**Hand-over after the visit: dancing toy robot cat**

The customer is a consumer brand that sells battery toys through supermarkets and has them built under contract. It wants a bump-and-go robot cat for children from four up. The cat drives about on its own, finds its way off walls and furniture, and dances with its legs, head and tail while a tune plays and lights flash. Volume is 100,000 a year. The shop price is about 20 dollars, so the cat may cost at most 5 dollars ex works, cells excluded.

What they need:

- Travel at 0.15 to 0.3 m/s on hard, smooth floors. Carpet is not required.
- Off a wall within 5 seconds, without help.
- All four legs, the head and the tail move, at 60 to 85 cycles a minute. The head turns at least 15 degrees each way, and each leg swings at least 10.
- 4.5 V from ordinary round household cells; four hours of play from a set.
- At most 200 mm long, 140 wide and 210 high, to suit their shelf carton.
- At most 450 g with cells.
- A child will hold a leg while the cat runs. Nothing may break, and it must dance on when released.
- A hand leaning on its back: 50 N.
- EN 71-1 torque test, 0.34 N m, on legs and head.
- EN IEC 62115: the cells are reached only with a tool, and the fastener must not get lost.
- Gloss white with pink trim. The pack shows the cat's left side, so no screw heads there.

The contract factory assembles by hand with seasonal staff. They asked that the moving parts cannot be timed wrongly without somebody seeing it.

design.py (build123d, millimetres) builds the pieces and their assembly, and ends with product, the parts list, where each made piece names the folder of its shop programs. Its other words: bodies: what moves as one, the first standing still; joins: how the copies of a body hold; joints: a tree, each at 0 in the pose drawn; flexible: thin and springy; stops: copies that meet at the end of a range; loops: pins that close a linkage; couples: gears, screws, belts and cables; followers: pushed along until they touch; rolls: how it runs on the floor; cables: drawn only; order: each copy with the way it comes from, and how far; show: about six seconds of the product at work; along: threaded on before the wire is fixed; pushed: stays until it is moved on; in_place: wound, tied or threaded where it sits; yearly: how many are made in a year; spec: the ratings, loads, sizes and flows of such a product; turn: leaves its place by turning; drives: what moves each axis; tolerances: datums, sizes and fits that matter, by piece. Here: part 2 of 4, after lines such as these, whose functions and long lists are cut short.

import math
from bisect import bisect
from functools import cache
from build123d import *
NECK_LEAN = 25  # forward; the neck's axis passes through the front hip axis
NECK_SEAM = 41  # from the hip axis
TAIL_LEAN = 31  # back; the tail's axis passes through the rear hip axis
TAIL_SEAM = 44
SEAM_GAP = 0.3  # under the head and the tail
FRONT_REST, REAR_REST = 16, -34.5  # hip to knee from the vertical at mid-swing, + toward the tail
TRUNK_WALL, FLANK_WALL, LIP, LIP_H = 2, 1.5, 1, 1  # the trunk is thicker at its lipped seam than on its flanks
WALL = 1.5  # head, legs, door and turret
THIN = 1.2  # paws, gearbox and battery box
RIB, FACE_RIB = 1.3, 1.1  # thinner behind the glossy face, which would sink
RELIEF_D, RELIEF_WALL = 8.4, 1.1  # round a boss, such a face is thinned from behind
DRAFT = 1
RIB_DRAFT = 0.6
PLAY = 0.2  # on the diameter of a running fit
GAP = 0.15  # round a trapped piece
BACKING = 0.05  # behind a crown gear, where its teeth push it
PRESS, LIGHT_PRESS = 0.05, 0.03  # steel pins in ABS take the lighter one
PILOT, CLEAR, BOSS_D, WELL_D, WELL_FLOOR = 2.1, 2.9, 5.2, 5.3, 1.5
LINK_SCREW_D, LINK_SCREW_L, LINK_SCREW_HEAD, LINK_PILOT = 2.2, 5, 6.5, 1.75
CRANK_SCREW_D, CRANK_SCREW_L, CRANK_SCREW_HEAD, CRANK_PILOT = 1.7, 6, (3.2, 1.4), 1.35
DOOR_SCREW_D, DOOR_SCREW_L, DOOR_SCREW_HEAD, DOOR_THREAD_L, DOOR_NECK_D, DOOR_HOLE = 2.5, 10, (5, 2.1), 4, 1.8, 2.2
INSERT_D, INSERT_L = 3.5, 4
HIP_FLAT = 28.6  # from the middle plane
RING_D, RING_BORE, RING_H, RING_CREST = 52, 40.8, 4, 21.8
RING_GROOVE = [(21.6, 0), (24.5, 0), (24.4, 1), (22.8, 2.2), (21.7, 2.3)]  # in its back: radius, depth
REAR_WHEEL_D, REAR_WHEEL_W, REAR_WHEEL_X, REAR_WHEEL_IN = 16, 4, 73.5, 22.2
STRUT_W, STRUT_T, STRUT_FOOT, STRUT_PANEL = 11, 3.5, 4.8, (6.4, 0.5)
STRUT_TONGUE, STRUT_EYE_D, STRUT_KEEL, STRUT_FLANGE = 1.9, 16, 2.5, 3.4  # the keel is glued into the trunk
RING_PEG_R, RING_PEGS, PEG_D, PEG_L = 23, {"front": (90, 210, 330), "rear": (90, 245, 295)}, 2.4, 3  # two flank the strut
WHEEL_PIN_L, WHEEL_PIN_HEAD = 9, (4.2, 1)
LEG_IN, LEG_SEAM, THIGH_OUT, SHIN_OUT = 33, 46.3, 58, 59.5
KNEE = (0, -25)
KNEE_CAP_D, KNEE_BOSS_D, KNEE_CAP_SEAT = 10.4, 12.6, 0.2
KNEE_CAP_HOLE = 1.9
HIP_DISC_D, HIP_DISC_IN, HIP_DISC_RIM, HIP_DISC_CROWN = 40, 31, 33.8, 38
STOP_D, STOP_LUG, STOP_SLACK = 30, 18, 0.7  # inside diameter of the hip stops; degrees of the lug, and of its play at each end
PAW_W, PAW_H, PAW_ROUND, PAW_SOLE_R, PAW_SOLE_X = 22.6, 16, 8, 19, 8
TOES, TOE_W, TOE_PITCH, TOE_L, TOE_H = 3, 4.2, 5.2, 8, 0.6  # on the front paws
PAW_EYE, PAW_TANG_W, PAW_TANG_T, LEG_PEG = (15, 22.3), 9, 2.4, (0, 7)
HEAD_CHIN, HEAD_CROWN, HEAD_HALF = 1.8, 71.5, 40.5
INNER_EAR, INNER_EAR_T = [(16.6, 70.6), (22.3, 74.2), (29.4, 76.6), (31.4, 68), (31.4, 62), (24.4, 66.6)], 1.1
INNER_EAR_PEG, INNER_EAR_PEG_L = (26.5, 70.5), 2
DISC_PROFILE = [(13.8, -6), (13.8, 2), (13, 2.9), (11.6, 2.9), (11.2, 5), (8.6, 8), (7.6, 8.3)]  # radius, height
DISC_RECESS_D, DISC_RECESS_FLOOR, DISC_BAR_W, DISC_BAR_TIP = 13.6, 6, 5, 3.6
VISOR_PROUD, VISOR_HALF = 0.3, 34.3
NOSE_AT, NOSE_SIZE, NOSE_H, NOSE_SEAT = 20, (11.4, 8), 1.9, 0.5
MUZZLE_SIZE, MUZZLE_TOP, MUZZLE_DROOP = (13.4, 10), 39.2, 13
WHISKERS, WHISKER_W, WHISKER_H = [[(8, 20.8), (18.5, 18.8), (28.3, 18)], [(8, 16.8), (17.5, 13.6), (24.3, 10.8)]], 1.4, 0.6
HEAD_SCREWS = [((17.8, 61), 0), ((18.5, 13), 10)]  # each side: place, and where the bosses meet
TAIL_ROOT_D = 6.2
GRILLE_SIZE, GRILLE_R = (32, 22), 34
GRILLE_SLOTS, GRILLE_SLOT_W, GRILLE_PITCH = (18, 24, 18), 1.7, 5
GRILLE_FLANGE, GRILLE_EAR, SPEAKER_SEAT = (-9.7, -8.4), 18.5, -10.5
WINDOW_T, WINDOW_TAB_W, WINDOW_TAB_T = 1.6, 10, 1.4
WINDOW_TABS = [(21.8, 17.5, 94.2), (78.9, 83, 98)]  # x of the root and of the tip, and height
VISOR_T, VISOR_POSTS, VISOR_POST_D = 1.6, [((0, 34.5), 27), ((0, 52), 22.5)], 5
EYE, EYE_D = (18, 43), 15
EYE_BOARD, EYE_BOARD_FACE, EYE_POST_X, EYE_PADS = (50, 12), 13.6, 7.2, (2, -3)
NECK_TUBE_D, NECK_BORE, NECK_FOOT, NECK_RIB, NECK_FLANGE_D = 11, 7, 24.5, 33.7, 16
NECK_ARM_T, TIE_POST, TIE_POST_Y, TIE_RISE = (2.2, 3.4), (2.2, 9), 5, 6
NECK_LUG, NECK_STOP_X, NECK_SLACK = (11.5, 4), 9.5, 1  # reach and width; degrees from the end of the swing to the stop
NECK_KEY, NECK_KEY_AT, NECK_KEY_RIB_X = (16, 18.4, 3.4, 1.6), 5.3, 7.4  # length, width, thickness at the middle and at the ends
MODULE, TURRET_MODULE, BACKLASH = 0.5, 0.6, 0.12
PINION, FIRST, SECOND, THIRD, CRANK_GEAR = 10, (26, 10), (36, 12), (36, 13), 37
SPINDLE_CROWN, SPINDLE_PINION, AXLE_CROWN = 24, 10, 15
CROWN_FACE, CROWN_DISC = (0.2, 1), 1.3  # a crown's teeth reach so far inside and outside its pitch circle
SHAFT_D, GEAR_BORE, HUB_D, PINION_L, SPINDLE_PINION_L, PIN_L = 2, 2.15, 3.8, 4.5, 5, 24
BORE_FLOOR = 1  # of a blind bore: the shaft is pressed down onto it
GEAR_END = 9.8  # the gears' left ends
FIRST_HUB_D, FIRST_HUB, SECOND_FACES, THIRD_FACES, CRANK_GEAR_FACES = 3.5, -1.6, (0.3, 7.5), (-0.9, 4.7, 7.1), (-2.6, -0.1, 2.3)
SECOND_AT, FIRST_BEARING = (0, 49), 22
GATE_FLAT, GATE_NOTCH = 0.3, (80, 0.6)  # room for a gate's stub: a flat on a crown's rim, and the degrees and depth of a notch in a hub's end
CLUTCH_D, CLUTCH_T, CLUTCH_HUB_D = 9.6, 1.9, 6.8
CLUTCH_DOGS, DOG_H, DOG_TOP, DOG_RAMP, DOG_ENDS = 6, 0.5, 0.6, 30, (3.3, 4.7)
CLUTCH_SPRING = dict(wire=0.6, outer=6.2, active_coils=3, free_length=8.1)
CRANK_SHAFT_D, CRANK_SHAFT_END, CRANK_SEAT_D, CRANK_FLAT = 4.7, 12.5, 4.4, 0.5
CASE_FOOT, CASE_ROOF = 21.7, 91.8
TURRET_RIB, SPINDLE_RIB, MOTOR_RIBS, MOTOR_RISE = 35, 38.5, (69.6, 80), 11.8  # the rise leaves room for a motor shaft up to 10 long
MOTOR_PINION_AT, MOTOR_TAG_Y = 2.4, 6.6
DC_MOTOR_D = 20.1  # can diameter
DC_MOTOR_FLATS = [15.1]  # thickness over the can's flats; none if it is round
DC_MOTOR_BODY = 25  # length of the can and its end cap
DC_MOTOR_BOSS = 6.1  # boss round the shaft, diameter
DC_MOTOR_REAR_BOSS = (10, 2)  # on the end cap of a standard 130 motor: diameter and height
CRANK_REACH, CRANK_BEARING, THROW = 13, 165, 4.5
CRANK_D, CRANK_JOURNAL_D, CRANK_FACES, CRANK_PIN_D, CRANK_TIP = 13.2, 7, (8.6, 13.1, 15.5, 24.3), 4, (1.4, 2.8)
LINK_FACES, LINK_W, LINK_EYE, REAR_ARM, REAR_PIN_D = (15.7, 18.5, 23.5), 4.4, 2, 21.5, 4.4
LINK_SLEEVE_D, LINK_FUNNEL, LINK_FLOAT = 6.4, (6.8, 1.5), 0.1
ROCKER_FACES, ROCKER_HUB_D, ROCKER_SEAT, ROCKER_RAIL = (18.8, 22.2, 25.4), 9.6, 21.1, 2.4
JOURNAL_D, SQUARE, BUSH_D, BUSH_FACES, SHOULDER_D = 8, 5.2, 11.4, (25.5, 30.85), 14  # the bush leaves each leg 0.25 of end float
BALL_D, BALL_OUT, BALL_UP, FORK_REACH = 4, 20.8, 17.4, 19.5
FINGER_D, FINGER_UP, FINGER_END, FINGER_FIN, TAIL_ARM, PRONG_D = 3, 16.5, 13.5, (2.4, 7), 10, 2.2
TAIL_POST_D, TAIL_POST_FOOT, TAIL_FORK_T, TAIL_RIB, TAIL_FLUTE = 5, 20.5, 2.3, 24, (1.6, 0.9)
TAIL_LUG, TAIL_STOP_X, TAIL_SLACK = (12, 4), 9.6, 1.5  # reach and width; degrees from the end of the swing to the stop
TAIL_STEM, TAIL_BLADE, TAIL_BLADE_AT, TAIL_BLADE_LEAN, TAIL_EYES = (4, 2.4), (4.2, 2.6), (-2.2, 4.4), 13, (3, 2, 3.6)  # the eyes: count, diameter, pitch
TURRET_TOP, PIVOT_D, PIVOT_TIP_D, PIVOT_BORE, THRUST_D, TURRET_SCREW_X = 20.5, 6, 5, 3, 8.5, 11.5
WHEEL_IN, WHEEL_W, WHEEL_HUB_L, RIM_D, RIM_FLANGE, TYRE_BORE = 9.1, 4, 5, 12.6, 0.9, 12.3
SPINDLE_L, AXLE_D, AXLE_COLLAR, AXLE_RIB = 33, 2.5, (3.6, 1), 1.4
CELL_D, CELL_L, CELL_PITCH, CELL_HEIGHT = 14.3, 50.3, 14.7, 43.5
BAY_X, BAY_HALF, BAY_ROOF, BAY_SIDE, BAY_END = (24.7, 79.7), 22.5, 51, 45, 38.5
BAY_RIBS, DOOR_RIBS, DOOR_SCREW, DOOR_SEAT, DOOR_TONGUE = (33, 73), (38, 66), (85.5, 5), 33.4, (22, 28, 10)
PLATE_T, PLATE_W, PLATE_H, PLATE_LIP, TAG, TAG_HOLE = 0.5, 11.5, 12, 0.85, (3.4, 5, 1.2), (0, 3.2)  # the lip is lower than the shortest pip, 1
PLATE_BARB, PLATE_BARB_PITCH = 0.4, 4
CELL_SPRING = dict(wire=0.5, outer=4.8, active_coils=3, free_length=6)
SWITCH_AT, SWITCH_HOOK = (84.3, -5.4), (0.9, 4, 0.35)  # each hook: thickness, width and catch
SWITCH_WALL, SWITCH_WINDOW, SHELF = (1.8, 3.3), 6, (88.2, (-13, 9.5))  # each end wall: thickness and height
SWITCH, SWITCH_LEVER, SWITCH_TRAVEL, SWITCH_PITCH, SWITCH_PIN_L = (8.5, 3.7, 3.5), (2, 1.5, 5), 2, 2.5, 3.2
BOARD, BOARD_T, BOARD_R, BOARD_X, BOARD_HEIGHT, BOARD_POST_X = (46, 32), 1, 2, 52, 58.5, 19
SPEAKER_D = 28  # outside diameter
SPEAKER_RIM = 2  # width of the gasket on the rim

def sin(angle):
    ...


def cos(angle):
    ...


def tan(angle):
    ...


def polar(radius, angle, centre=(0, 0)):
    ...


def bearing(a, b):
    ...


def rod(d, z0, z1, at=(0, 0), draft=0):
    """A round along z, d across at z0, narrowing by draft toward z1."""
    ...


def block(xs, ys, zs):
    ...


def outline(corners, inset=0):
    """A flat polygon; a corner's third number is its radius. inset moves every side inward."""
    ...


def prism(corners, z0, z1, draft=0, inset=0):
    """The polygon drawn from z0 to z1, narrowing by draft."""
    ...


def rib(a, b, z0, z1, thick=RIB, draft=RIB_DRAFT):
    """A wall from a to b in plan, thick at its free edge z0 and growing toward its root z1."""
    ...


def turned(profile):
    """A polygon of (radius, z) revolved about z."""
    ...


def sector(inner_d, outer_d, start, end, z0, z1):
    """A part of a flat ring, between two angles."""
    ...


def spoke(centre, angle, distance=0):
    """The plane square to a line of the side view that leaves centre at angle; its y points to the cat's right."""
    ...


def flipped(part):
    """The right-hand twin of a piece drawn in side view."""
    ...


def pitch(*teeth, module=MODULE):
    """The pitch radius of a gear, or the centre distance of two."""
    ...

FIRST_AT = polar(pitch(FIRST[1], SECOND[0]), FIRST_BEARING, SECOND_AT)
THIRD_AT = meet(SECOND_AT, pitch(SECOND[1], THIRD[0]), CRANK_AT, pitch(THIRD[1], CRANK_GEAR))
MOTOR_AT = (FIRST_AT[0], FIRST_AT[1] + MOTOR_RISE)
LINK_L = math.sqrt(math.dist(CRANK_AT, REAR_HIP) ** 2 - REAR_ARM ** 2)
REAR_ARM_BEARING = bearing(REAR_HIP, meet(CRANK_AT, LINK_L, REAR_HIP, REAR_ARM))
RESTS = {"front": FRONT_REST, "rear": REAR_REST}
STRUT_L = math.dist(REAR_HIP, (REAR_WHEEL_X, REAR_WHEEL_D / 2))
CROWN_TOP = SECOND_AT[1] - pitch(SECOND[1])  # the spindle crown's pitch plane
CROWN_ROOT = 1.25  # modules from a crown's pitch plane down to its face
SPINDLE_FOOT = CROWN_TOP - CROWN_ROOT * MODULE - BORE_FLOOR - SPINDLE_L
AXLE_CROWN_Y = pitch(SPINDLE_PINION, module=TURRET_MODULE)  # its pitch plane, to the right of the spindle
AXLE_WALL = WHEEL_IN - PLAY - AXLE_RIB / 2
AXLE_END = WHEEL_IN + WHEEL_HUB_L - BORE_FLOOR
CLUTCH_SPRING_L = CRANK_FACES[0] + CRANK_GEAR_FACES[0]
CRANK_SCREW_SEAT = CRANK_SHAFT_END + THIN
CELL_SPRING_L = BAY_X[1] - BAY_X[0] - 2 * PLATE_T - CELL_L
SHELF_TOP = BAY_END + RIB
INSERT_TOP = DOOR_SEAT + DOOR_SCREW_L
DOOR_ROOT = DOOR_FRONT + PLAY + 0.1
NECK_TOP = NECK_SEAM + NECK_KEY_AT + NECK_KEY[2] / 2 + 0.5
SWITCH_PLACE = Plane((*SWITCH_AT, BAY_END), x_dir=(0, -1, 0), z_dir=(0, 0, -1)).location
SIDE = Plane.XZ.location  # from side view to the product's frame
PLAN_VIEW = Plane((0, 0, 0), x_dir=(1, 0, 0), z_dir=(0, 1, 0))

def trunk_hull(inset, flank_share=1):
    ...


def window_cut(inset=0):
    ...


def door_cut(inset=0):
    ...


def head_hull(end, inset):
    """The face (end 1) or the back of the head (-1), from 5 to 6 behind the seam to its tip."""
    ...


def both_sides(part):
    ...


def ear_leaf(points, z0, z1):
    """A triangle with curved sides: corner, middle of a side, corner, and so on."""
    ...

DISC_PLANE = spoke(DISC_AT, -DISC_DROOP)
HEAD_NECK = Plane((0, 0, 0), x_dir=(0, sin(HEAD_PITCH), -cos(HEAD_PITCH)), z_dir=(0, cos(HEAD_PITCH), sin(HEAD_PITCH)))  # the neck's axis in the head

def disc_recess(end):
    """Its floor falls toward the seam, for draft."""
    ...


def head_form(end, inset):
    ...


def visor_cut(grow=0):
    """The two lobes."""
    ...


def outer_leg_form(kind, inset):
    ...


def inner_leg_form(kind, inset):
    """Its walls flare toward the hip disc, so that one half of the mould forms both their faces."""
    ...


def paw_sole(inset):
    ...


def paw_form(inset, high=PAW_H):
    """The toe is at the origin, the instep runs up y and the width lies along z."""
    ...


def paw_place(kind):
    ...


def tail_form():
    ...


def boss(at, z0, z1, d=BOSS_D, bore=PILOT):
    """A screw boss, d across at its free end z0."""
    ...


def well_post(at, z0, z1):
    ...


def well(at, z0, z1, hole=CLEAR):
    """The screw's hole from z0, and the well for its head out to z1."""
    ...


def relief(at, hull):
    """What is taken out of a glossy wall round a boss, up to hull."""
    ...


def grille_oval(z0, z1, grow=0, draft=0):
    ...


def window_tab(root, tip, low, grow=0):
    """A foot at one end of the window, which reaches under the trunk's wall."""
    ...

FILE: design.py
def hip_ring(kind):
    with BuildPart() as ring:
        add(turned([(RING_BORE / 2, 0), (RING_D / 2, 0), (RING_D / 2, 1.1), (RING_CREST + 1.6, RING_H - 0.5, 4), (RING_CREST - 0.6, RING_H + 0.1, 0.8), (RING_BORE / 2, RING_H - 1)]))
        pegs = RING_PEGS[kind]
        for start, end in zip(pegs, (*pegs[1:], pegs[0] + 360)):
            if end - start > 90:  # it stays solid over the strut
                add(turned(RING_GROOVE) & sector(RING_BORE, RING_D, start + 6, end - 6, 0, RING_H), mode=Mode.SUBTRACT)
        with Locations(*(polar(RING_PEG_R, angle) for angle in pegs)):
            Cone(PEG_D / 2 - 0.15, PEG_D / 2, PEG_L, align=(Align.CENTER, Align.CENTER, Align.MAX))
    return ring.part


def make_front_ring():
    return hip_ring("front")


def strut_notch():
    return block((-STRUT_W / 2 - 0.1, STRUT_W / 2 + 0.1), (-15, -30), (-1, STRUT_TONGUE + 0.05))


def make_rear_ring():
    """It bridges the strut."""
    with BuildPart() as ring:
        add(hip_ring("rear"))
        add(strut_notch(), mode=Mode.SUBTRACT)
    return ring.part


def make_strut():
    """It hangs by its eye on the hip bush, and is glued into its seat under the rear ring."""
    wheel, half, hub = (0, -STRUT_L), STRUT_W / 2, REAR_WHEEL_IN + REAR_WHEEL_W + PLAY - HIP_FLAT
    shank = [(-half, -RING_D / 2 - 0.3), (-half, -STRUT_L - STRUT_FOOT, 5), (half, -STRUT_L - STRUT_FOOT, 5), (half, -RING_D / 2 - 0.3)]
    with BuildPart() as strut:
        add(prism(shank, 0, STRUT_T, DRAFT))
        chamfer([e for e in strut.edges().group_by(Axis.Z)[-1] if e.center().Y < -RING_D / 2 - 1], 1.2)
        with BuildSketch():
            Circle(STRUT_EYE_D / 2)
            Rectangle(STRUT_W - 0.2, RING_D / 2 + 1, align=(Align.CENTER, Align.MAX))
            Circle(BUSH_D / 2 + 0.05, mode=Mode.SUBTRACT)
        extrude(amount=STRUT_TONGUE)
        keel = [(-STRUT_EYE_D / 2 - 0.3, 0), (-STRUT_EYE_D / 2 - 0.3, -STRUT_KEEL), (-RING_D / 2 - 6, -STRUT_KEEL), (-STRUT_L + 4, 0)]
        add(Plane.YZ * prism(keel, 0.1 - half, half - 0.1))
        channel, panel = ([(x, y, 1) for x, y in ((-w, -RING_D / 2 - 1.5), (-w, 5 - STRUT_L), (w, 5 - STRUT_L), (w, -RING_D / 2 - 1.5))] for w in (half - STRUT_FLANGE, STRUT_PANEL[0] / 2))
        add([prism(channel, -STRUT_KEEL - 1, STRUT_T - 2, DRAFT), prism(panel, STRUT_T, STRUT_T - STRUT_PANEL[1], 30)], mode=Mode.SUBTRACT)
        add(rod(6, 0, hub, wheel, DRAFT))
        add(rod(SHAFT_D - LIGHT_PRESS, hub, STRUT_T - 1, wheel), mode=Mode.SUBTRACT)
    return strut.part


def make_rear_wheel():
    radius, half = REAR_WHEEL_D / 2, REAR_WHEEL_W / 2
    with BuildPart() as wheel:
        add(turned([(SHAFT_D / 2 + PLAY / 2, -half), (2.6, -half), (2.8, -0.8), (radius - 2.4, -0.8), (radius - 2.2, -half), (radius, -half, 1.5),
                    (radius, half, 1.5), (radius - 2.2, half), (radius - 2.4, 0.8), (2.8, 0.8), (2.6, half), (SHAFT_D / 2 + PLAY / 2, half)]))
    return wheel.part


def pin_profile():
    d, high = WHEEL_PIN_HEAD
    return [(0, -high), (d / 2 - 0.3, -high), (d / 2, -high + 0.3), (d / 2, 0), (SHAFT_D / 2, 0), (SHAFT_D / 2, WHEEL_PIN_L - 0.3), (SHAFT_D / 2 - 0.2, WHEEL_PIN_L), (0, WHEEL_PIN_L)]


def make_wheel_pin():
    with BuildPart() as pin:
        add(turned(pin_profile()))
    return pin.part


def make_back_window():
    with BuildPart() as window:
        add(window_cut(GAP) - trunk_hull(WINDOW_T))
        add([window_tab(*tab) for tab in WINDOW_TABS])
        add(trunk_hull(0), mode=Mode.INTERSECT)
    return window.part


def make_chest_grille():
    """Its back is the speaker's cup."""
    back, front = GRILLE_FLANGE
    with BuildPart() as grille:
        add(grille_oval(front - 0.5, 1, 0.1, 1.5))
        with Locations(Location((0, 0, -GRILLE_R), (0, 90, 180))):
            Sphere(GRILLE_R, mode=Mode.INTERSECT)
        add([rod(SPEAKER_D + 2.7, front, SPEAKER_SEAT - 1.6, draft=DRAFT), prism(centred((0, 0), (9, 2 * GRILLE_EAR), 1.5), front, back, DRAFT)])
        add([rod(SPEAKER_D + 0.1, SPEAKER_SEAT, -15, draft=-DRAFT), rod(SPEAKER_D - 2 * SPEAKER_RIM, back, -15, draft=-DRAFT)], mode=Mode.SUBTRACT)
        add(grille_oval(SPEAKER_SEAT - 1, 1, -2.1, 1.5) & Pos(0, 0, -GRILLE_R) * Rot(0, 90, 180) * Solid.make_sphere(GRILLE_R - WALL), mode=Mode.SUBTRACT)
        with BuildSketch(Plane.XY.offset(1)):
            for k, length in enumerate(GRILLE_SLOTS):
                with Locations(((k - 1) * GRILLE_PITCH, 0)):
                    SlotOverall(length, GRILLE_SLOT_W, rotation=90)
        extrude(amount=-7, mode=Mode.SUBTRACT)
    return grille.part


# ---------------------------------------------------------------- battery bay, drawn in the product's frame
def plan(xs, half, radius=0):
    return [(xs[0], -half, radius), (xs[1], -half, radius), (xs[1], half, radius), (xs[0], half, radius)]


def centred(at, size, radius=0):
    return [(at[0] + x, at[1] + y, r) for x, y, r in plan((-size[0] / 2, size[0] / 2), size[1] / 2, radius)]


def switch_hole():
    return prism(centred(SWITCH_AT, (SWITCH[1] + 2.8, SWITCH[0] + 2.6), 1.5), 38, 25, -5)


def door_well():
    """Its hole is under the thread's size: the screw is turned through it once, and is then captive by its neck."""
    return well(DOOR_SCREW, DOOR_SEAT + WELL_FLOOR, 20, DOOR_HOLE)


def make_battery_door():
    (front, rise, wide), root = DOOR_TONGUE, DOOR_ROOT
    with BuildPart() as door:
        add(trunk_hull(0) & door_cut(PLAY))
        with BuildPart(mode=Mode.PRIVATE) as room:
            add(trunk_hull(WALL))
            add([SIDE.inverse() * rib((x, -17), (x, 17), CELL_HEIGHT - CELL_D / 2 - GAP, 20) for x in DOOR_RIBS], mode=Mode.SUBTRACT)  # they keep the cells up
            add(SIDE.inverse() * well_post(DOOR_SCREW, DOOR_SEAT + WELL_FLOOR, 20), mode=Mode.SUBTRACT)
        add(room.part, mode=Mode.SUBTRACT)
        add(prism([(front, rise), (root, rise), (root, rise - 1.5), (root + 2, rise - 1.5), (root + 2, rise + RIB), (front + 0.4, rise + RIB), (front, rise + RIB - 0.4)], -wide / 2, wide / 2))
        add(SIDE.inverse() * boss(DOOR_SCREW, BAY_END, DOOR_SEAT + WELL_FLOOR, bore=CLEAR + 0.2))  # the screw's thread backs into it
        add(SIDE.inverse() * door_well(), mode=Mode.SUBTRACT)
        add(SIDE.inverse() * switch_hole(), mode=Mode.SUBTRACT)
    return door.part


CONTACTS = [(0, CELL_PITCH, False), (0, -CELL_PITCH / 2, True), (1, -CELL_PITCH, False), (1, CELL_PITCH / 2, True)]  # end of the bay, y, and whether it bridges two cells


def switch_slot():
    """For the switch's pins; the mould also reaches the hooks' catches through it."""
    return SWITCH_PLACE * prism(centred((0, 0), (SWITCH_WINDOW, SWITCH[1] + PLAY)), SWITCH[2] + 0.1, -RIB - 1, -RIB_DRAFT)


def switch_holder():
    """Two U-shaped end walls take the push of a finger; a hook on each long side holds the switch up against the shelf."""
    (thick, wide, catch), (end, high), y, z = SWITCH_HOOK, SWITCH_WALL, (SWITCH[1] + PLAY) / 2, SWITCH[2] + 0.1
    tip = SWITCH[1] / 2 - catch
    hook = Plane.YZ * prism([(y, 0), (y + thick + 0.1, 0), (y + thick, z + 1.3), (y + 0.1, z + 1.3), (tip + 0.02, z + 0.3), (tip, z), (y, z)], -wide, wide)
    hook &= prism(centred((0, y), (wide, 4)), 0, 6, RIB_DRAFT)
    wall = prism(plan((SWITCH_WINDOW / 2 + GAP, (SWITCH[0] + PLAY) / 2 + end), y + 1.1, 0.3), 0, high, RIB_DRAFT)
    wall -= prism(centred((0, 0), (SWITCH[0] + PLAY, SWITCH[1] + PLAY)), 0, high, -RIB_DRAFT)
    return [SWITCH_PLACE * Rot(0, 0, angle) * part for angle in (0, 180) for part in (hook, wall)]


def make_battery_box():
    top, outside = BAY_ROOF + THIN, (BAY_X[0] - THIN, BAY_X[1] + THIN)
    with BuildPart() as box:
        add(prism(plan(outside, BAY_HALF + THIN + 0.1, 1), BAY_END, top, RIB_DRAFT))
        add([prism(centred((BOARD_X, side * (BAY_HALF + 4.4)), (70, 10)), BAY_SIDE, BAY_END - 1, -DRAFT) for side in (1, -1)], mode=Mode.SUBTRACT)  # only the end walls reach down to the door
        face, lean = PLATE_T + PLATE_LIP, (BAY_ROOF - BAY_END) * tan(RIB_DRAFT)
        add(prism(plan((BAY_X[0] + face, BAY_X[1] - face), BAY_HALF - 0.15), BAY_ROOF, BAY_END - 1, -RIB_DRAFT), mode=Mode.SUBTRACT)
        for end, y, bridge in CONTACTS:  # a T-slot for each plate
            x, way, half = BAY_X[end], 1 - 2 * end, (PLATE_W + bridge * CELL_PITCH) / 2
            slot = [(x, BAY_ROOF), (x + way * (PLATE_T + 0.05), BAY_ROOF), (x + way * (PLATE_T + 0.05 + lean), BAY_END), (x - way * lean, BAY_END)]
            add(SIDE * prism(slot, PRESS - half - y, half - PRESS - y), mode=Mode.SUBTRACT)
            add(prism(centred((x + way * 1.8, y), (3, 2 * half - 2.2)), BAY_ROOF, BAY_END, -RIB_DRAFT), mode=Mode.SUBTRACT)
            if not bridge:
                add(block((x, x + way * 1.4), (y - TAG[0] / 2 - 0.3, y + TAG[0] / 2 + 0.3), (BAY_ROOF, top)), mode=Mode.SUBTRACT)
        add([rib((BAY_X[0] + 8, y), (BAY_X[1] - 8, y), BAY_ROOF - 2.5, BAY_ROOF, 1) for y in (-CELL_PITCH / 2, CELL_PITCH / 2)])
        edge, (left, right) = SHELF
        add(prism([(outside[1] - 0.5, left), (edge, left, 1), (edge, right, 1), (outside[1] - 0.5, right)], BAY_END, SHELF_TOP, DRAFT))
        add(switch_holder())
        add(switch_slot(), mode=Mode.SUBTRACT)
        add(rod(2 * INSERT_D, INSERT_TOP, BAY_END, DOOR_SCREW, -RIB_DRAFT))
        add([rod(INSERT_D, INSERT_TOP, INSERT_TOP - INSERT_L, DOOR_SCREW, RIB_DRAFT), rod(CLEAR, BAY_END, INSERT_TOP, DOOR_SCREW)], mode=Mode.SUBTRACT)  # the screw draws the insert onto its step
        posts = [(BOARD_X + side * BOARD_POST_X, 0) for side in (1, -1)]
        add([rod(BOSS_D, BOARD_HEIGHT, top, at, -RIB_DRAFT) for at in posts])
        add([rod(PILOT, BOARD_HEIGHT, BAY_ROOF, at, RIB_DRAFT) for at in posts], mode=Mode.SUBTRACT)
    return box.part


def plate_outline(bridge):
    """Its upper edge lies on y = 0; a single plate has a solder tag."""
    half, wide, high = (PLATE_W + bridge * CELL_PITCH) / 2, *TAG[:2]
    tag = [] if bridge else [(wide / 2, 0, 0.3), (wide / 2, high, 1), (-wide / 2, high, 1), (-wide / 2, 0, 0.3)]
    edge = [(half, -PLATE_H, 0.5)]
    for k in (2, 1, 0):  # barbs, which bite into the slot
        y = -k * PLATE_BARB_PITCH
        edge += [(half, y - 2.5, 0), (half - PLATE_BARB, y, 0.2), *([(half, y + 0.1, 0)] if k else [])]
    return [*edge, *tag, *((-x, y, r) for x, y, r in edge[::-1])]


def make_bridge_plate():
    with BuildPart() as plate:
        extrude(outline(plate_outline(True)), PLATE_T, dir=(0, 0, 1))
    return plate.part


def make_terminal_plate():
    with BuildPart() as plate:
        extrude(outline(plate_outline(False)), PLATE_T, dir=(0, 0, 1))
        with Locations(TAG_HOLE):
            Hole(TAG[2] / 2)
    return plate.part


def coil(spring, length):
    with BuildPart() as tube:
        with BuildSketch():
            Circle(spring["outer"] / 2)
            Circle(spring["outer"] / 2 - spring["wire"], mode=Mode.SUBTRACT)
        extrude(amount=length)
    return tube.part


def make_cell_spring():
    return coil(CELL_SPRING, CELL_SPRING_L)


def bare_board(size, hole_x):
    with BuildPart() as board:
        with BuildSketch():
            RectangleRounded(*size, BOARD_R)
            with GridLocations(2 * hole_x, 0, 2, 1):
                Circle(CLEAR / 2, mode=Mode.SUBTRACT)
        extrude(amount=BOARD_T)
    return board.part


def make_main_board():
    return bare_board(BOARD, BOARD_POST_X)


def make_eye_board():
    return bare_board(EYE_BOARD, EYE_POST_X)


# ---------------------------------------------------------------- head and tail
HEAD_SCREW_PLACES = [((side * x, y), joint) for (x, y), joint in HEAD_SCREWS for side in (1, -1)]


def ellipse_pad(size, z0, z1, draft):
    ends = [Wire([Edge.make_ellipse(size[0] / 2 - less, size[1] / 2 - less, Plane((0, NOSE_AT, z)))]) for z, less in ((z0, 0), (z1, abs(z1 - z0) * tan(draft)))]
    return Solid.make_loft(ends, ruled=True)


def neck_key(grow=0):
    """The wedge on top of the neck post, about the neck's axis and from the seam."""
    length, width, middle, ends = NECK_KEY
    half = [(-length / 2, ends / 2), (0, middle / 2), (length / 2, ends / 2)]
    return Plane.XZ * prism([(x, NECK_KEY_AT + y) for x, y in half] + [(x, NECK_KEY_AT - y) for x, y in half[::-1]], -width / 2 - grow, width / 2 + grow, inset=-grow)


def head_room(end):
    """The hollow of one shell, with the two notched ribs that grip the neck post."""
    with BuildPart() as room:
        add(head_form(end, WALL))
        if end > 0:  # behind the cheeks; the visor hides the other two bosses
            add([relief(at, head_hull(1, RELIEF_WALL)) for at, joint in HEAD_SCREW_PLACES if joint])
        add([rib((x, -2), (x, NECK_KEY_AT + 4.5), 0, end * 35, THIN) - HEAD_NECK * neck_key(0.05) for x in (-NECK_KEY_RIB_X, NECK_KEY_RIB_X)], mode=Mode.SUBTRACT)
        for at, joint in HEAD_SCREW_PLACES:
            out = bearing((0, HEAD_CROWN / 2), at)
            add(boss(at, joint, 45) if end > 0 else well_post(at, joint, -45), mode=Mode.SUBTRACT)
            add(rib(polar(2, out, at), polar(14, out, at), max(end * joint, 0) * end + end, end * 45, FACE_RIB if end > 0 else THIN), mode=Mode.SUBTRACT)
    return room.part


def neck_hole():
    return HEAD_NECK * rod(NECK_TUBE_D + 0.1, -2, NECK_KEY_AT)


def whisker(line):
    a, b, c = (Vector(*p, 12) for p in line)
    side = Vector(0, WHISKER_W / 2, 0)
    edges = [Edge.make_three_point_arc(a + side, b + side, c + side / 2), Edge.make_line(c + side / 2, c - side / 2), Edge.make_three_point_arc(c - side / 2, b - side, a - side), Edge.make_line(a - side, a + side)]
    return Solid.extrude(Face(Wire(edges)), (0, 0, 30)) & head_hull(1, -WHISKER_H)


def disc_bar():
    """The bar across a side disc's recess; its round end reaches over the seam."""
    half, root, floor, top = DISC_BAR_W / 2, -DISC_RECESS_D / 2 - 0.6, DISC_RECESS_FLOOR, DISC_PROFILE[-1][1] - 0.1
    plan_view = prism([(-half - 0.1, root), (half + 0.1, root), (half - 0.1, DISC_BAR_TIP, half - 0.2), (0.1 - half, DISC_BAR_TIP, half - 0.2)], floor - 1, top + 1)
    side_view = prism([(root - 1, floor - 0.5), (0, floor - 0.5), (0, floor + 0.15), (DISC_BAR_TIP + 1, floor + 0.25), (DISC_BAR_TIP + 1, top - 0.25), (root - 1, top)], -5, 5)
    return DISC_PLANE * (plan_view & Plane.YZ * side_view)


NOSE_PLANE = Plane.XY.rotated((MUZZLE_DROOP, 0, 0))


def before_muzzle(depth):
    """All that lies in front of a plane so deep under the muzzle's face."""
    return Pos(0, NOSE_AT, MUZZLE_TOP - depth) * (NOSE_PLANE * block((-20, 20), (-20, 20), (0, 20)))


def muzzle_room(grow=0):
    return ellipse_pad((MUZZLE_SIZE[0] - 3 + 2 * grow, MUZZLE_SIZE[1] - 3 + 2 * grow), 28, MUZZLE_TOP + 2, DRAFT) - before_muzzle(2.2 - grow)


def make_face_shell():
    with BuildPart() as room:
        add(head_room(1))
        add(visor_cut(WALL) - head_hull(1, 2 * VISOR_T), mode=Mode.SUBTRACT)  # the wall runs on behind the visor
        add(muzzle_room())
        add([well_post(at, seat - WELL_FLOOR, 45) for at, seat in VISOR_POSTS], mode=Mode.SUBTRACT)
        add([boss((x, EYE[1]), EYE_BOARD_FACE, 45) for x in (-EYE_POST_X, EYE_POST_X)], mode=Mode.SUBTRACT)
    with BuildPart() as face:
        add(head_form(1, 0))
        add([ridge for line in WHISKERS for ridge in both_sides(whisker(line))])
        add(ellipse_pad((MUZZLE_SIZE[0] + 2, MUZZLE_SIZE[1] + 2), MUZZLE_TOP - 8, MUZZLE_TOP + 2, 7) - before_muzzle(0))
        add(room.part, mode=Mode.SUBTRACT)
        add(visor_cut() - head_hull(1, VISOR_T - GAP), mode=Mode.SUBTRACT)
        add([well(at, seat - WELL_FLOOR, 45) for at, seat in VISOR_POSTS], mode=Mode.SUBTRACT)
        add(both_sides(rod(EYE_D, 20, 45, EYE, -DRAFT)), mode=Mode.SUBTRACT)
        add([ellipse_pad((NOSE_SIZE[0] + 0.1, NOSE_SIZE[1]), MUZZLE_TOP - 3, 45, -DRAFT) & before_muzzle(NOSE_SEAT), *both_sides(rod(PEG_D + 0.1, 0, 6, INNER_EAR_PEG))], mode=Mode.SUBTRACT)
        add([rod(PEG_D + 0.1, 30, 45, (0, NOSE_AT)), neck_hole(), *both_sides(disc_recess(1))], mode=Mode.SUBTRACT)
        add(both_sides(disc_bar()))
    return face.part


def make_head_back():
    with BuildPart() as back:
        add(head_form(-1, 0))
        add([well_post(at, joint, -0.5) for at, joint in HEAD_SCREW_PLACES if joint])
        add(head_room(-1), mode=Mode.SUBTRACT)
        add([well(at, joint, -45) for at, joint in HEAD_SCREW_PLACES], mode=Mode.SUBTRACT)
        add([neck_hole(), *both_sides(disc_recess(-1))], mode=Mode.SUBTRACT)
    return back.part


def make_visor():
    with BuildPart() as visor:
        add(head_hull(1, -VISOR_PROUD) & visor_cut(-GAP))
        Box(2 * VISOR_HALF, 200, 200, mode=Mode.INTERSECT)  # a land for the gate
        room = head_hull(1, VISOR_T - VISOR_PROUD) + [relief(at, head_hull(1, RELIEF_WALL - VISOR_PROUD)) for at, seat in VISOR_POSTS]
        add(room - [boss(at, seat, 45, VISOR_POST_D) for at, seat in VISOR_POSTS], mode=Mode.SUBTRACT)
    return visor.part


def make_nose():
    with BuildPart() as nose:
        for size, z in (1, 0), (0.92, 0.85), (0.76, 1.6), (0.48, 2.15), (0.15, NOSE_SEAT + NOSE_H):
            with BuildSketch(NOSE_PLANE.offset(z)):
                Ellipse(size * NOSE_SIZE[0] / 2, size * NOSE_SIZE[1] / 2)
        loft()
        add(rod(PEG_D, 0.5, -PEG_L, draft=2))
    return nose.part


def make_left_inner_ear():
    with BuildPart() as leaf:
        add(ear_leaf(INNER_EAR, 0, INNER_EAR_T))
        add(rod(PEG_D, 0, -INNER_EAR_PEG_L, INNER_EAR_PEG, 2))
    return leaf.part


def make_right_inner_ear():
    return make_left_inner_ear().mirror(Plane.YZ)


def make_neck_post():
    """A tube along the neck's axis, from the hip axis; the ball on its arm lies in the left front rocker."""
    with BuildPart() as post:
        add(rod(NECK_TUBE_D, NECK_FOOT, NECK_TOP))
        low, high = NECK_RIB + RIB / 2 + PLAY, NECK_SEAM - SEAM_GAP - TRUNK_WALL - PLAY
        for z, way in (low, 1), (high, -1):  # one flange rests on the rib, one holds under the collar
            add(turned([(0, z), (NECK_FLANGE_D / 2 - 1, z + way * 0.1), (NECK_FLANGE_D / 2 - 1, z + way * 1.45), (0, z + way * 1.65)]))
        lug = centred((0, (low + high) / 2), (NECK_LUG[1], high - low - 0.6), 0.3)  # two of them meet the stops in the trunk when a hand twists the head
        add([Plane.YZ * prism(lug, way * NECK_BORE / 2, way * NECK_LUG[0], RIB_DRAFT) for way in (1, -1)])
        add(rod(TIE_POST[0], NECK_TOP - 1, NECK_TOP + TIE_POST[1], (0, TIE_POST_Y)))  # the eye wires are tied to it
        add(neck_key().moved(Pos(0, 0, NECK_SEAM)))
        arm = [(-4, NECK_FOOT), (-4, NECK_FOOT + 6), (-13, NECK_FOOT + 4, 6), (-BALL_OUT - 1, BALL_UP + 5, 3), (-BALL_OUT - 1, BALL_UP), (-BALL_OUT + 1.2, BALL_UP), (-BALL_OUT + 1.8, BALL_UP + 4, 2), (-13.5, NECK_FOOT, 3)]
        thin, thick = (Plane.YZ * prism(arm, -t / 2, t / 2) for t in NECK_ARM_T)
        add([thin, thick & block((-5, 5), (0, -30), (FORK_REACH + 1.5, NECK_SEAM))])
        with Locations((0, -BALL_OUT, BALL_UP)):
            Sphere(BALL_D / 2, rotation=(0, 90, 0))
        add(rod(NECK_BORE + 0.6, NECK_TOP, NECK_FOOT, draft=RIB_DRAFT), mode=Mode.SUBTRACT)
        add(Plane.YZ * prism(centred((0, NECK_FOOT), (5, 11), 1.5), 0, 8, -2), mode=Mode.SUBTRACT)  # the eye wires leave here
    return post.part


def tail_anchor():
    """The head of the tail post, from the seam: a blade with a row of eyes, through which the tail is moulded."""
    (count, eye, spacing), (high, thick) = TAIL_EYES, TAIL_BLADE
    with BuildPart() as anchor:
        with BuildSketch(Plane.XZ):
            with Locations(Location(TAIL_BLADE_AT, -TAIL_BLADE_LEAN)):
                SlotCenterToCenter((count - 1) * spacing, high)
                with GridLocations(spacing, 0, count, 1):
                    Circle(eye / 2, mode=Mode.SUBTRACT)
        extrude(amount=thick / 2, both=True)
        add(rod(TAIL_STEM[0], 0, TAIL_STEM[1]))
    return anchor.part


PRONG_X = (FINGER_D + PRONG_D) / 2 / cos(20) + 0.08


def make_tail_post():
    """A spindle along the tail's axis, from the hip axis; its fork rides on the left rear rocker's finger."""
    over_rib, under_boss = TAIL_RIB + RIB / 2 + GAP, TAIL_SEAM - SEAM_GAP - TRUNK_WALL - PLAY
    with BuildPart() as post:
        with BuildSketch(Plane.XY.offset(TAIL_POST_FOOT)):
            Circle(3.5)
            add(outline([(2, 0), (PRONG_X + 1.4, TAIL_ARM - 1.5, 2), (PRONG_X + 1.4, TAIL_ARM + 1.5, 1.3), (-PRONG_X - 1.4, TAIL_ARM + 1.5, 1.3), (-PRONG_X - 1.4, TAIL_ARM - 1.5, 2), (-2, 0)]))
            RectangleRounded(*TAIL_LUG, 0.8, align=(Align.MIN, Align.CENTER))  # it meets the stops in the trunk
        extrude(amount=TAIL_FORK_T)
        add(rod(TAIL_POST_D, TAIL_POST_FOOT + TAIL_FORK_T, TAIL_SEAM))
        add([rod(TAIL_POST_D + 2.2, z, z + way * WALL) for z, way in ((over_rib, 1), (under_boss, -1))])  # they take a push and a pull on the tail
        wide, deep = TAIL_FLUTE
        add([block((-wide / 2, wide / 2), (side * (TAIL_POST_D / 2 - deep), side * TAIL_POST_D), (over_rib + WALL + 0.5, TAIL_SEAM - 0.8)) for side in (1, -1)], mode=Mode.SUBTRACT)
        add(tail_anchor().moved(Pos(0, 0, TAIL_SEAM)))
        add([rod(PRONG_D + 0.08, TAIL_POST_FOOT, FINGER_UP - 2.5, (x, TAIL_ARM), RIB_DRAFT) for x in (-PRONG_X, PRONG_X)])
        add(rod(2.4, TAIL_POST_FOOT, over_rib + 1.2, draft=DRAFT), mode=Mode.SUBTRACT)
    return post.part


def make_tail():
    with BuildPart() as tail:
        add(tail_form())
        add(rod(TAIL_ROOT_D, 0, 3.6, draft=8))
        add(tail_anchor(), mode=Mode.SUBTRACT)
    return tail.part


# ---------------------------------------------------------------- legs
def leg_screws(kind):
    """Each screw's place, and the gap that it clamps between the shells."""
    return [(KNEE, 0), (tuple((paw_place(kind) * Pos(*PAW_EYE)).position)[:2], PAW_TANG_T)]


def paw_seat(kind):
    return paw_place(kind) * paw_form(-0.1, PAW_H + 1.9)


@cache
def outer_leg(kind):
    with BuildPart() as shell:
        add(outer_leg_form(kind, 0))
        add(rod(KNEE_BOSS_D, SHIN_OUT - 1, SHIN_OUT + 0.4, KNEE, 15))
        inside = [boss(at, LEG_SEAM + gap / 2, 65) for at, gap in leg_screws(kind)] + [boss(LEG_PEG, LEG_SEAM, 65, PEG_D + 2.4, PEG_D + 0.1)]
        add(outer_leg_form(kind, WALL) - inside, mode=Mode.SUBTRACT)
        add(paw_seat(kind), mode=Mode.SUBTRACT)
        add([rod(KNEE_CAP_D + 0.1, SHIN_OUT - KNEE_CAP_SEAT, 65, KNEE), rod(PILOT, LEG_SEAM, 65, KNEE, RIB_DRAFT), rod(KNEE_CAP_HOLE, LEG_SEAM, 65, KNEE)], mode=Mode.SUBTRACT)
    return shell.part


def hip_square(z0, z1, grow=0):
    return prism(centred((0, 0), (SQUARE + grow, SQUARE + grow), 0.8), z0, z1)

def stop_lug(kind):
    """Under the hip disc; it stands upright at mid-swing."""
    middle, foot = 90 - RESTS[kind], HIP_FLAT + 2 * PLAY
    corners = [polar(d / 2, middle + way * STOP_LUG / 2) for d, way in ((STOP_D, -1), (HIP_DISC_D - 0.4, -1), (HIP_DISC_D - 0.4, 1), (STOP_D, 1))]
    return prism(corners, LEG_IN + 0.2, foot, RIB_DRAFT) - rod(2.2, foot, LEG_IN, polar((STOP_D + HIP_DISC_D) / 4 - 0.2, middle), RIB_DRAFT)


@cache
def inner_leg(kind):
    """With the hip disc, and the journal that passes through the trunk's wall."""
    with BuildPart() as shell:
        add(inner_leg_form(kind, 0))
        inside = [well_post(at, LEG_SEAM - gap / 2, 30) for at, gap in leg_screws(kind)] + [rod(4.2, LEG_SEAM, 30, LEG_PEG, -RIB_DRAFT)]
        add(inner_leg_form(kind, WALL) - inside, mode=Mode.SUBTRACT)
        add(paw_seat(kind), mode=Mode.SUBTRACT)
        add(turned([(SHOULDER_D / 2, 30), (HIP_DISC_D / 2 - WALL, 30), (HIP_DISC_D / 2 - WALL, LEG_IN), (SHOULDER_D / 2, LEG_IN)]), mode=Mode.SUBTRACT)
        add(stop_lug(kind))
        add([rod(JOURNAL_D + 0.05, HIP_DISC_IN, ROCKER_FACES[2], draft=RIB_DRAFT), hip_square(ROCKER_FACES[2], ROCKER_FACES[1] + 0.4), rod(PEG_D, LEG_SEAM - 1, LEG_SEAM + 2.5, LEG_PEG, 1.5)])
        add([rod(PILOT, 22, 40, draft=RIB_DRAFT), rod(5, 30, 40, draft=-DRAFT), rod(2, 30, LEG_SEAM - 2, LEG_PEG, RIB_DRAFT)], mode=Mode.SUBTRACT)
        add([well(at, LEG_SEAM - gap / 2, 30) for at, gap in leg_screws(kind)], mode=Mode.SUBTRACT)
    return shell.part


def make_front_left_outer():
    return outer_leg("front")


def make_front_left_inner():
    return inner_leg("front")


def make_rear_left_outer():
    return outer_leg("rear")


def make_rear_left_inner():
    return inner_leg("rear")


def make_front_right_outer():
    return flipped(outer_leg("front"))


def make_front_right_inner():
    return flipped(inner_leg("front"))


def make_rear_right_outer():
    return flipped(outer_leg("rear"))


def make_rear_right_inner():
    return flipped(inner_leg("rear"))


def make_rear_paw():
    (x, y), half = PAW_EYE, PAW_TANG_W / 2
    tang = PLAN_VIEW * prism(centred((x, 0), (PAW_TANG_W, PAW_TANG_T - 0.12)), y + 4, -5, -RIB_DRAFT)
    with BuildPart() as paw:
        add(paw_form(0))
        add(paw_form(THIN, PAW_H + 1) - tang, mode=Mode.SUBTRACT)
        add(tang & prism([(x - half - 1, PAW_H - 1), (x + half + 1, PAW_H - 1), (x + half + 1, y + 3, 4), (x - half - 1, y + 3, 4)], -5, 5))
        add(rod(CLEAR, -5, 5, PAW_EYE), mode=Mode.SUBTRACT)
    return paw.part


def make_front_paw():
    """As the rear one, with raised toes on its instep."""
    with BuildPart() as paw:
        add(make_rear_paw())
        with BuildPart():
            with BuildSketch(Plane.YZ.offset(-1)):
                with GridLocations(0, TOE_PITCH, 1, TOES):
                    RectangleRounded(2 * TOE_L, TOE_W, 0.8)
            extrude(amount=PAW_ROUND / 2 + 1)
            add(paw_form(-TOE_H) - paw_form(THIN / 2), mode=Mode.INTERSECT)
            add(paw_sole(0), mode=Mode.INTERSECT)
    return paw.part


def make_knee_cap():
    """Its peg is glued into the far end of the knee screw's hole."""
    peg = (KNEE_CAP_HOLE - 0.1) / 2
    with BuildPart() as cap:
        add(turned([(0, -3), (peg - 0.2, -3), (peg, -2.6), (peg, 0), (KNEE_CAP_D / 2, 0), (KNEE_CAP_D / 2, 1.2, 0.5), (0, 1.2)]))  # peg
    return cap.part


# ---------------------------------------------------------------- cranks, links and rockers
def slot_outline(r0, r1, width, angle):
    return [(x * cos(angle) - y * sin(angle), x * sin(angle) + y * cos(angle), r) for x, y, r in plan((r0, r1), width / 2, width / 2 - 0.05)]


def rocker(arms, slots=(), pins=()):
    """A hub that is keyed to its leg, with arms (reach, width, angle) in the leg's frame."""
    inner, plate, outer = ROCKER_FACES
    with BuildPart() as lever:
        add([prism(slot_outline(-1, *arm), plate, inner, DRAFT) for arm in arms])
        add([rod(ROCKER_HUB_D, plate, inner, draft=DRAFT), rod(ROCKER_HUB_D, plate, outer, draft=DRAFT), *pins])
        add([hip_square(plate + 0.4, outer, 0.1), rod(CLEAR, inner, outer), rod(WELL_D, inner, ROCKER_SEAT), *slots], mode=Mode.SUBTRACT)
    return lever.part


def front_rocker(fork):
    angle, neck = CRANK_BEARING - FRONT_REST, 90 + NECK_LEAN - FRONT_REST
    width = LINK_SLEEVE_D + PLAY
    ends = (CRANK_REACH - THROW - width / 2 - GAP, CRANK_REACH + THROW + width / 2 + GAP)
    arms, slots = [(ends[1] + ROCKER_RAIL, width + 2 * ROCKER_RAIL, angle)], [prism(slot_outline(*ends, width, angle), 15, 25)]
    if fork:
        arms.append((FORK_REACH + 2.2, BALL_D + 5.2, neck))
        slots.append(prism(slot_outline(BALL_UP - BALL_D / 2 - 0.6, 30, BALL_D + 2 * PLAY, neck), 15, 25) + Rot(0, 0, neck) * block((FORK_REACH, 30), (-6, 6), (15, 25)))
    return rocker(arms, slots)


def tail_finger():
    """It reaches across the trunk to the tail post's fork, stiffened by two fins."""
    root, point, (thick, wide) = ROCKER_FACES[0], 2 - FINGER_END, FINGER_FIN
    fins = [outline(centred((0, 0), size)).outer_wire().moved(Pos(0, 0, z)) for size, z in (((thick, wide), root), ((thick - 0.6, FINGER_D - 0.8), -TAIL_ARM / 2))]
    return rod(FINGER_D - 0.05, point, root, draft=-RIB_DRAFT) + [rod(FINGER_D - 0.05, point, -FINGER_END, draft=24), Solid.make_loft(fins, ruled=True)]


def rear_rocker(finger):
    angle, tail = REAR_ARM_BEARING - REAR_REST, 90 - TAIL_LEAN - REAR_REST
    inner, at = ROCKER_FACES[0], polar(REAR_ARM, angle)
    arms, pins = [(REAR_ARM + 3.5, 7, angle)], [rod(REAR_PIN_D, inner, LINK_FACES[0] - LINK_FLOAT, at)]
    if finger:
        arms.append((FINGER_UP + 3.5, FINGER_FIN[1] + 1.5, tail))
        pins.append(Rot(0, 0, tail) * Pos(FINGER_UP, 0) * tail_finger())
    return rocker(arms, [rod(LINK_PILOT, 10, 25, at)], pins)


def make_front_left_rocker():
    return front_rocker(True)


def make_front_right_rocker():
    return flipped(front_rocker(False))


def make_rear_left_rocker():
    return rear_rocker(True)


def make_rear_right_rocker():
    return flipped(rear_rocker(False))


def make_side_link():
    """Its sleeve runs in the front rocker's slot, which holds it ready as the trunk closes; its funnel finds the crank pin."""
    (face, sleeve), (mouth, deep), bore = (z - LINK_FACES[0] for z in LINK_FACES[1:]), LINK_FUNNEL, CRANK_PIN_D + PLAY
    with BuildPart() as link:
        with BuildSketch():
            Rectangle(LINK_L, LINK_W, align=(Align.MIN, Align.CENTER))
            Circle(mouth / 2 + RIB)
        extrude(amount=face)
        add([rod(LINK_SLEEVE_D, face, sleeve, draft=RIB_DRAFT), rod(REAR_PIN_D + 2 * LINK_EYE, 0, ROCKER_FACES[0] - LINK_FLOAT - LINK_FACES[0], (LINK_L, 0))])
        add([turned([(0, 0), (mouth / 2, 0), (bore / 2, deep), (bore / 2, sleeve), (0, sleeve)]), rod(REAR_PIN_D + PLAY, 0, sleeve, (LINK_L, 0))], mode=Mode.SUBTRACT)
    return link.part


def crank_seat(grow=0):
    """A shaft's end, with a flat toward the crank pin."""
    start = CRANK_FACES[0] - 0.1
    return rod(CRANK_SEAT_D + grow, start, CRANK_SHAFT_END) - block(((CRANK_SEAT_D + grow) / 2 - CRANK_FLAT, 5), (-5, 5), (start, CRANK_SHAFT_END))


def make_crank():
    """Its hub is the shaft's journal."""
    (inner, shoulder, face, tip), (point, taper) = CRANK_FACES, CRANK_TIP
    with BuildPart() as crank:
        add([rod(CRANK_JOURNAL_D, shoulder, inner), rod(CRANK_D, shoulder, face)])
        chamfer(crank.edges().group_by(Axis.Z)[0], 0.3)
        add(Pos(THROW, 0) * turned([(0, face), (CRANK_PIN_D / 2, face), (CRANK_PIN_D / 2, tip - taper), (point / 2, tip), (0, tip)]))
        add([crank_seat(0.05), rod(CRANK_SCREW_D + PLAY, inner, face), rod(CRANK_SCREW_HEAD[0] + 0.4, CRANK_SCREW_SEAT, face)], mode=Mode.SUBTRACT)
    return crank.part


def make_crank_shaft():
    """With the clutch's notched flange. Its two flats face opposite ways, so the cranks fit only half a turn apart."""
    face, step = CRANK_GEAR_FACES[2], CRANK_FACES[0] - 0.1
    with BuildPart() as shaft:
        add(rod(CLUTCH_D, face, face + CLUTCH_T))
        add(dogs(0.02), mode=Mode.SUBTRACT)
        add([rod(CRANK_SHAFT_D, face, way * step, draft=RIB_DRAFT) for way in (1, -1)])
        add([crank_seat(), crank_seat().rotate(Axis.Y, 180)])
        add([rod(CRANK_PILOT, way * CRANK_SHAFT_END, 0, draft=RIB_DRAFT) for way in (1, -1)], mode=Mode.SUBTRACT)
    return shaft.part


# ---------------------------------------------------------------- gears
def involute(angle):
    return tan(angle) - math.radians(angle)


def spur(teeth, z0, z1, module=MODULE):
    """Involute teeth of 20 degrees, the first one on +x."""
    r = pitch(teeth, module=module)
    base, root, tip = r * cos(20), r - 1.15 * module, r + 0.9 * module
    half = lambda at: math.degrees((math.pi * module / 2 - BACKLASH / 2) / (2 * r) + involute(20) - involute(math.degrees(math.acos(min(base / at, 1)))))
    radii, runs = (max(base, root + 0.05), r, tip), []
    for k in range(teeth):
        middle = 360 * k / teeth
        rising, falling = ([Vector(*polar(at, middle + side * half(at)), z0) for at in radii[::-side]] for side in (-1, 1))
        feet = [Vector(*polar(root, middle + side * half(radii[0])), z0) for side in (-1, 1)]
        runs += [[feet[0]], rising, falling, [feet[1]]]
    edges = []
    for run, following in zip(runs, runs[1:] + runs[:1]):
        edges += [Edge.make_three_point_arc(*run)] if len(run) > 1 else []
        edges.append(Edge.make_line(run[-1], following[0]))
    return Solid.extrude(Face(Wire(edges)), (0, 0, z1 - z0))


def crown_radius(teeth, module=MODULE):
    return pitch(teeth, module=module) + CROWN_FACE[1] + 0.1


def crown(teeth, mate, module=MODULE):
    """A disc whose teeth stand on its face and point to +z; their pitch plane is z = 0, and they flare at the root."""
    r, mate_r, root, knee, sections = pitch(teeth, module=module), pitch(mate, module=module), CROWN_ROOT * module, 0.35 * module, []
    for at in r - CROWN_FACE[0], r + CROWN_FACE[1]:
        rolling = at * mate / teeth
        angle = math.degrees(math.acos(mate_r * cos(20) / rolling))
        gap = rolling * (math.pi / (2 * mate) + involute(20) - involute(angle)) + (rolling - mate_r) * tan(angle)
        half = math.pi * at / teeth - gap - BACKLASH / 2
        top = min(0.85 * module, (half - 0.1) / tan(angle))
        flank = [(math.pi * at / teeth - 0.25 * module, -root), (half + knee * tan(angle), -knee), (half - top * tan(angle), top)]
        sections.append(Wire.make_polygon([(at, y, z) for y, z in flank] + [(at, -y, z) for y, z in flank[::-1]]))
    tooth = Solid.make_loft(sections, ruled=True)
    with BuildPart() as disc:
        add(rod(2 * crown_radius(teeth, module), -root, -root - CROWN_DISC))
        add([tooth.rotate(Axis.Z, 360 * k / teeth) for k in range(teeth)])
    return disc.part


def gate_flat(teeth, module=MODULE):
    """What is taken off a crown's rim toward -x, so that the gate's stub turns clear of its neighbours."""
    rim = crown_radius(teeth, module)
    return block((GATE_FLAT - rim, -rim - 1), (-rim, rim), (-GEAR_END, GEAR_END))


def bore(d, z0, z1):
    """With a lead-in at z0."""
    return [rod(d, z0, z1), rod(d + 0.4, z0, z0 + math.copysign(0.2, z1 - z0), draft=44)]


def make_pinion():
    with BuildPart() as gear:
        add(spur(PINION, 0, PINION_L))
        add(bore(SHAFT_D - PRESS, 0, PINION_L), mode=Mode.SUBTRACT)
    return gear.part


def make_spindle_pinion():
    with BuildPart() as gear:
        add(spur(SPINDLE_PINION, 0, SPINDLE_PINION_L, TURRET_MODULE))
        add(bore(SHAFT_D - PRESS, 0, SPINDLE_PINION_L - BORE_FLOOR), mode=Mode.SUBTRACT)
    return gear.part


def make_first_gear():
    """Its slim hub passes under the motor's shaft."""
    back = pitch(PINION) + CROWN_ROOT * MODULE + CROWN_DISC
    with BuildPart() as gear:
        add(Location((0, 0, pitch(PINION)), (180, 0, 0)) * crown(FIRST[0], PINION))
        add([spur(FIRST[1], back, GEAR_END), rod(FIRST_HUB_D, FIRST_HUB, back, draft=-RIB_DRAFT)])
        add([rod(GEAR_BORE, FIRST_HUB, GEAR_END), gate_flat(FIRST[0])], mode=Mode.SUBTRACT)
    return gear.part


def make_second_gear():
    with BuildPart() as gear:
        add([spur(SECOND[1], *SECOND_FACES), spur(SECOND[0], SECOND_FACES[1], GEAR_END)])
        add(rod(GEAR_BORE, 0, GEAR_END), mode=Mode.SUBTRACT)
    return gear.part


def make_third_gear():
    """The gate's stub lies in a notch, under the hub's running face."""
    angle, deep = GATE_NOTCH
    with BuildPart() as gear:
        add([spur(THIRD[1], *THIRD_FACES[:2]), spur(THIRD[0], *THIRD_FACES[1:]), rod(HUB_D + 0.5, THIRD_FACES[2], GEAR_END, draft=RIB_DRAFT)])
        add([rod(GEAR_BORE, THIRD_FACES[0], GEAR_END), sector(SHAFT_D, HUB_D + 1, -angle / 2, angle / 2, GEAR_END - deep, GEAR_END)], mode=Mode.SUBTRACT)
    return gear.part


def dogs(grow=0):
    """The clutch's ridges, on the crank gear's left face."""
    face, top, foot = CRANK_GEAR_FACES[2], DOG_TOP / 2 + grow, DOG_TOP / 2 + DOG_H / tan(DOG_RAMP) + 2 * grow
    ridge = Plane.YZ * prism([(-foot, face), (foot, face), (top, face + DOG_H + grow), (-top, face + DOG_H + grow)], DOG_ENDS[0] - 10 * grow, DOG_ENDS[1] + 20 * grow)
    return [ridge.rotate(Axis.Z, 360 * k / CLUTCH_DOGS) for k in range(CLUTCH_DOGS)]


def make_crank_gear():
    """Loose on the round shaft, and sprung against its flange. Under overload its ridges ride out of the notches, and it slides along its own teeth."""
    hub, *faces = CRANK_GEAR_FACES
    with BuildPart() as gear:
        add([spur(CRANK_GEAR, *faces), rod(CLUTCH_HUB_D, faces[0], hub, draft=DRAFT), *dogs()])
        add(rod(CRANK_SHAFT_D + GAP, hub, faces[1]), mode=Mode.SUBTRACT)
    return gear.part


def make_clutch_spring():
    return coil(CLUTCH_SPRING, CLUTCH_SPRING_L)


def make_spindle_crown():
    foot = SPINDLE_RIB + RIB / 2 + BACKING - CROWN_TOP
    with BuildPart() as gear:
        add([crown(SPINDLE_CROWN, SECOND[1]), rod(HUB_D + 1.4, -1, foot, draft=DRAFT)])
        add(bore(SHAFT_D - PRESS, foot, SPINDLE_FOOT + SPINDLE_L - CROWN_TOP), mode=Mode.SUBTRACT)
    return gear.part


def make_axle_crown():
    """Pressed up to the axle's collar; its hub bears on the right axle rib."""
    face, end = -CROWN_ROOT * TURRET_MODULE, AXLE_CROWN_Y + BACKING + AXLE_RIB / 2 - AXLE_WALL
    with BuildPart() as gear:
        add([crown(AXLE_CROWN, SPINDLE_PINION, TURRET_MODULE), rod(AXLE_D + 2.7, face, end, draft=DRAFT)])
        add([*bore(AXLE_D - PRESS, face, end), gate_flat(AXLE_CROWN, TURRET_MODULE)], mode=Mode.SUBTRACT)
    return gear.part


def shaft_profile(length):
    r = SHAFT_D / 2
    return [(0, 0), (r - 0.2, 0), (r, 0.2), (r, length - 0.2), (r - 0.2, length), (0, length)]


def steel_shaft(length):
    with BuildPart() as shaft:
        add(turned(shaft_profile(length)))
    return shaft.part


def make_spindle():
    return steel_shaft(SPINDLE_L)


def axle_profile():
    """The crown's bore passes over the thinner ends, which take the wheels."""
    r, end, (collar, thick), seat = AXLE_D / 2, SHAFT_D / 2, AXLE_COLLAR, -AXLE_CROWN_Y - CROWN_ROOT * TURRET_MODULE
    left = [(r, WHEEL_IN - 0.45), (end, WHEEL_IN), (end, AXLE_END - 0.2), (end - 0.2, AXLE_END), (0, AXLE_END)]
    return [(x, -z) for x, z in left[::-1]] + [(r, seat), (collar / 2, seat), (collar / 2, seat + thick), (r, seat + thick)] + left


def make_axle():
    with BuildPart() as axle:
        add(turned(axle_profile()))
    return axle.part


# ---------------------------------------------------------------- gearbox
GEAR_PINS = [(FIRST_AT, FIRST_HUB, BACKING), (SECOND_AT, SECOND_FACES[0], PLAY), (THIRD_AT, THIRD_FACES[0], PLAY)]  # where each gear ends on the right, and its play on the left
MOTOR_PLANE = spoke(MOTOR_AT, -90)  # the shaft points down; the can's flats face fore and aft


def motor_seat(z0, z1, grow):
    half = (DC_MOTOR_FLATS[0] + grow) / 2
    return rod(DC_MOTOR_D + grow, z0, z1) & block((-half, half), (-20, 20), (z0, z1))


def case_openings():
    """The seats that open toward the seam."""
    x, boss_d, rear_boss_d = MOTOR_AT[0], DC_MOTOR_BOSS + 0.1, DC_MOTOR_REAR_BOSS[0] + 0.1
    return [*(PLAN_VIEW * rod(d + PLAY, z - 1.5, z + 1.5) for d, z in ((PIVOT_D, CASE_FOOT), (PIVOT_TIP_D, TURRET_RIB), (SHAFT_D, SPINDLE_RIB))),
            MOTOR_PLANE * motor_seat(0, -DC_MOTOR_BODY, 0.1), MOTOR_PLANE * rod(boss_d, 2.5, -1), MOTOR_PLANE * rod(rear_boss_d, 1 - DC_MOTOR_BODY, -DC_MOTOR_BODY - 4),
            block((x - 1.6, x + 1.6), (MOTOR_AT[1] + DC_MOTOR_BODY - 1, 95), (-1, MOTOR_TAG_Y + 1.2))]
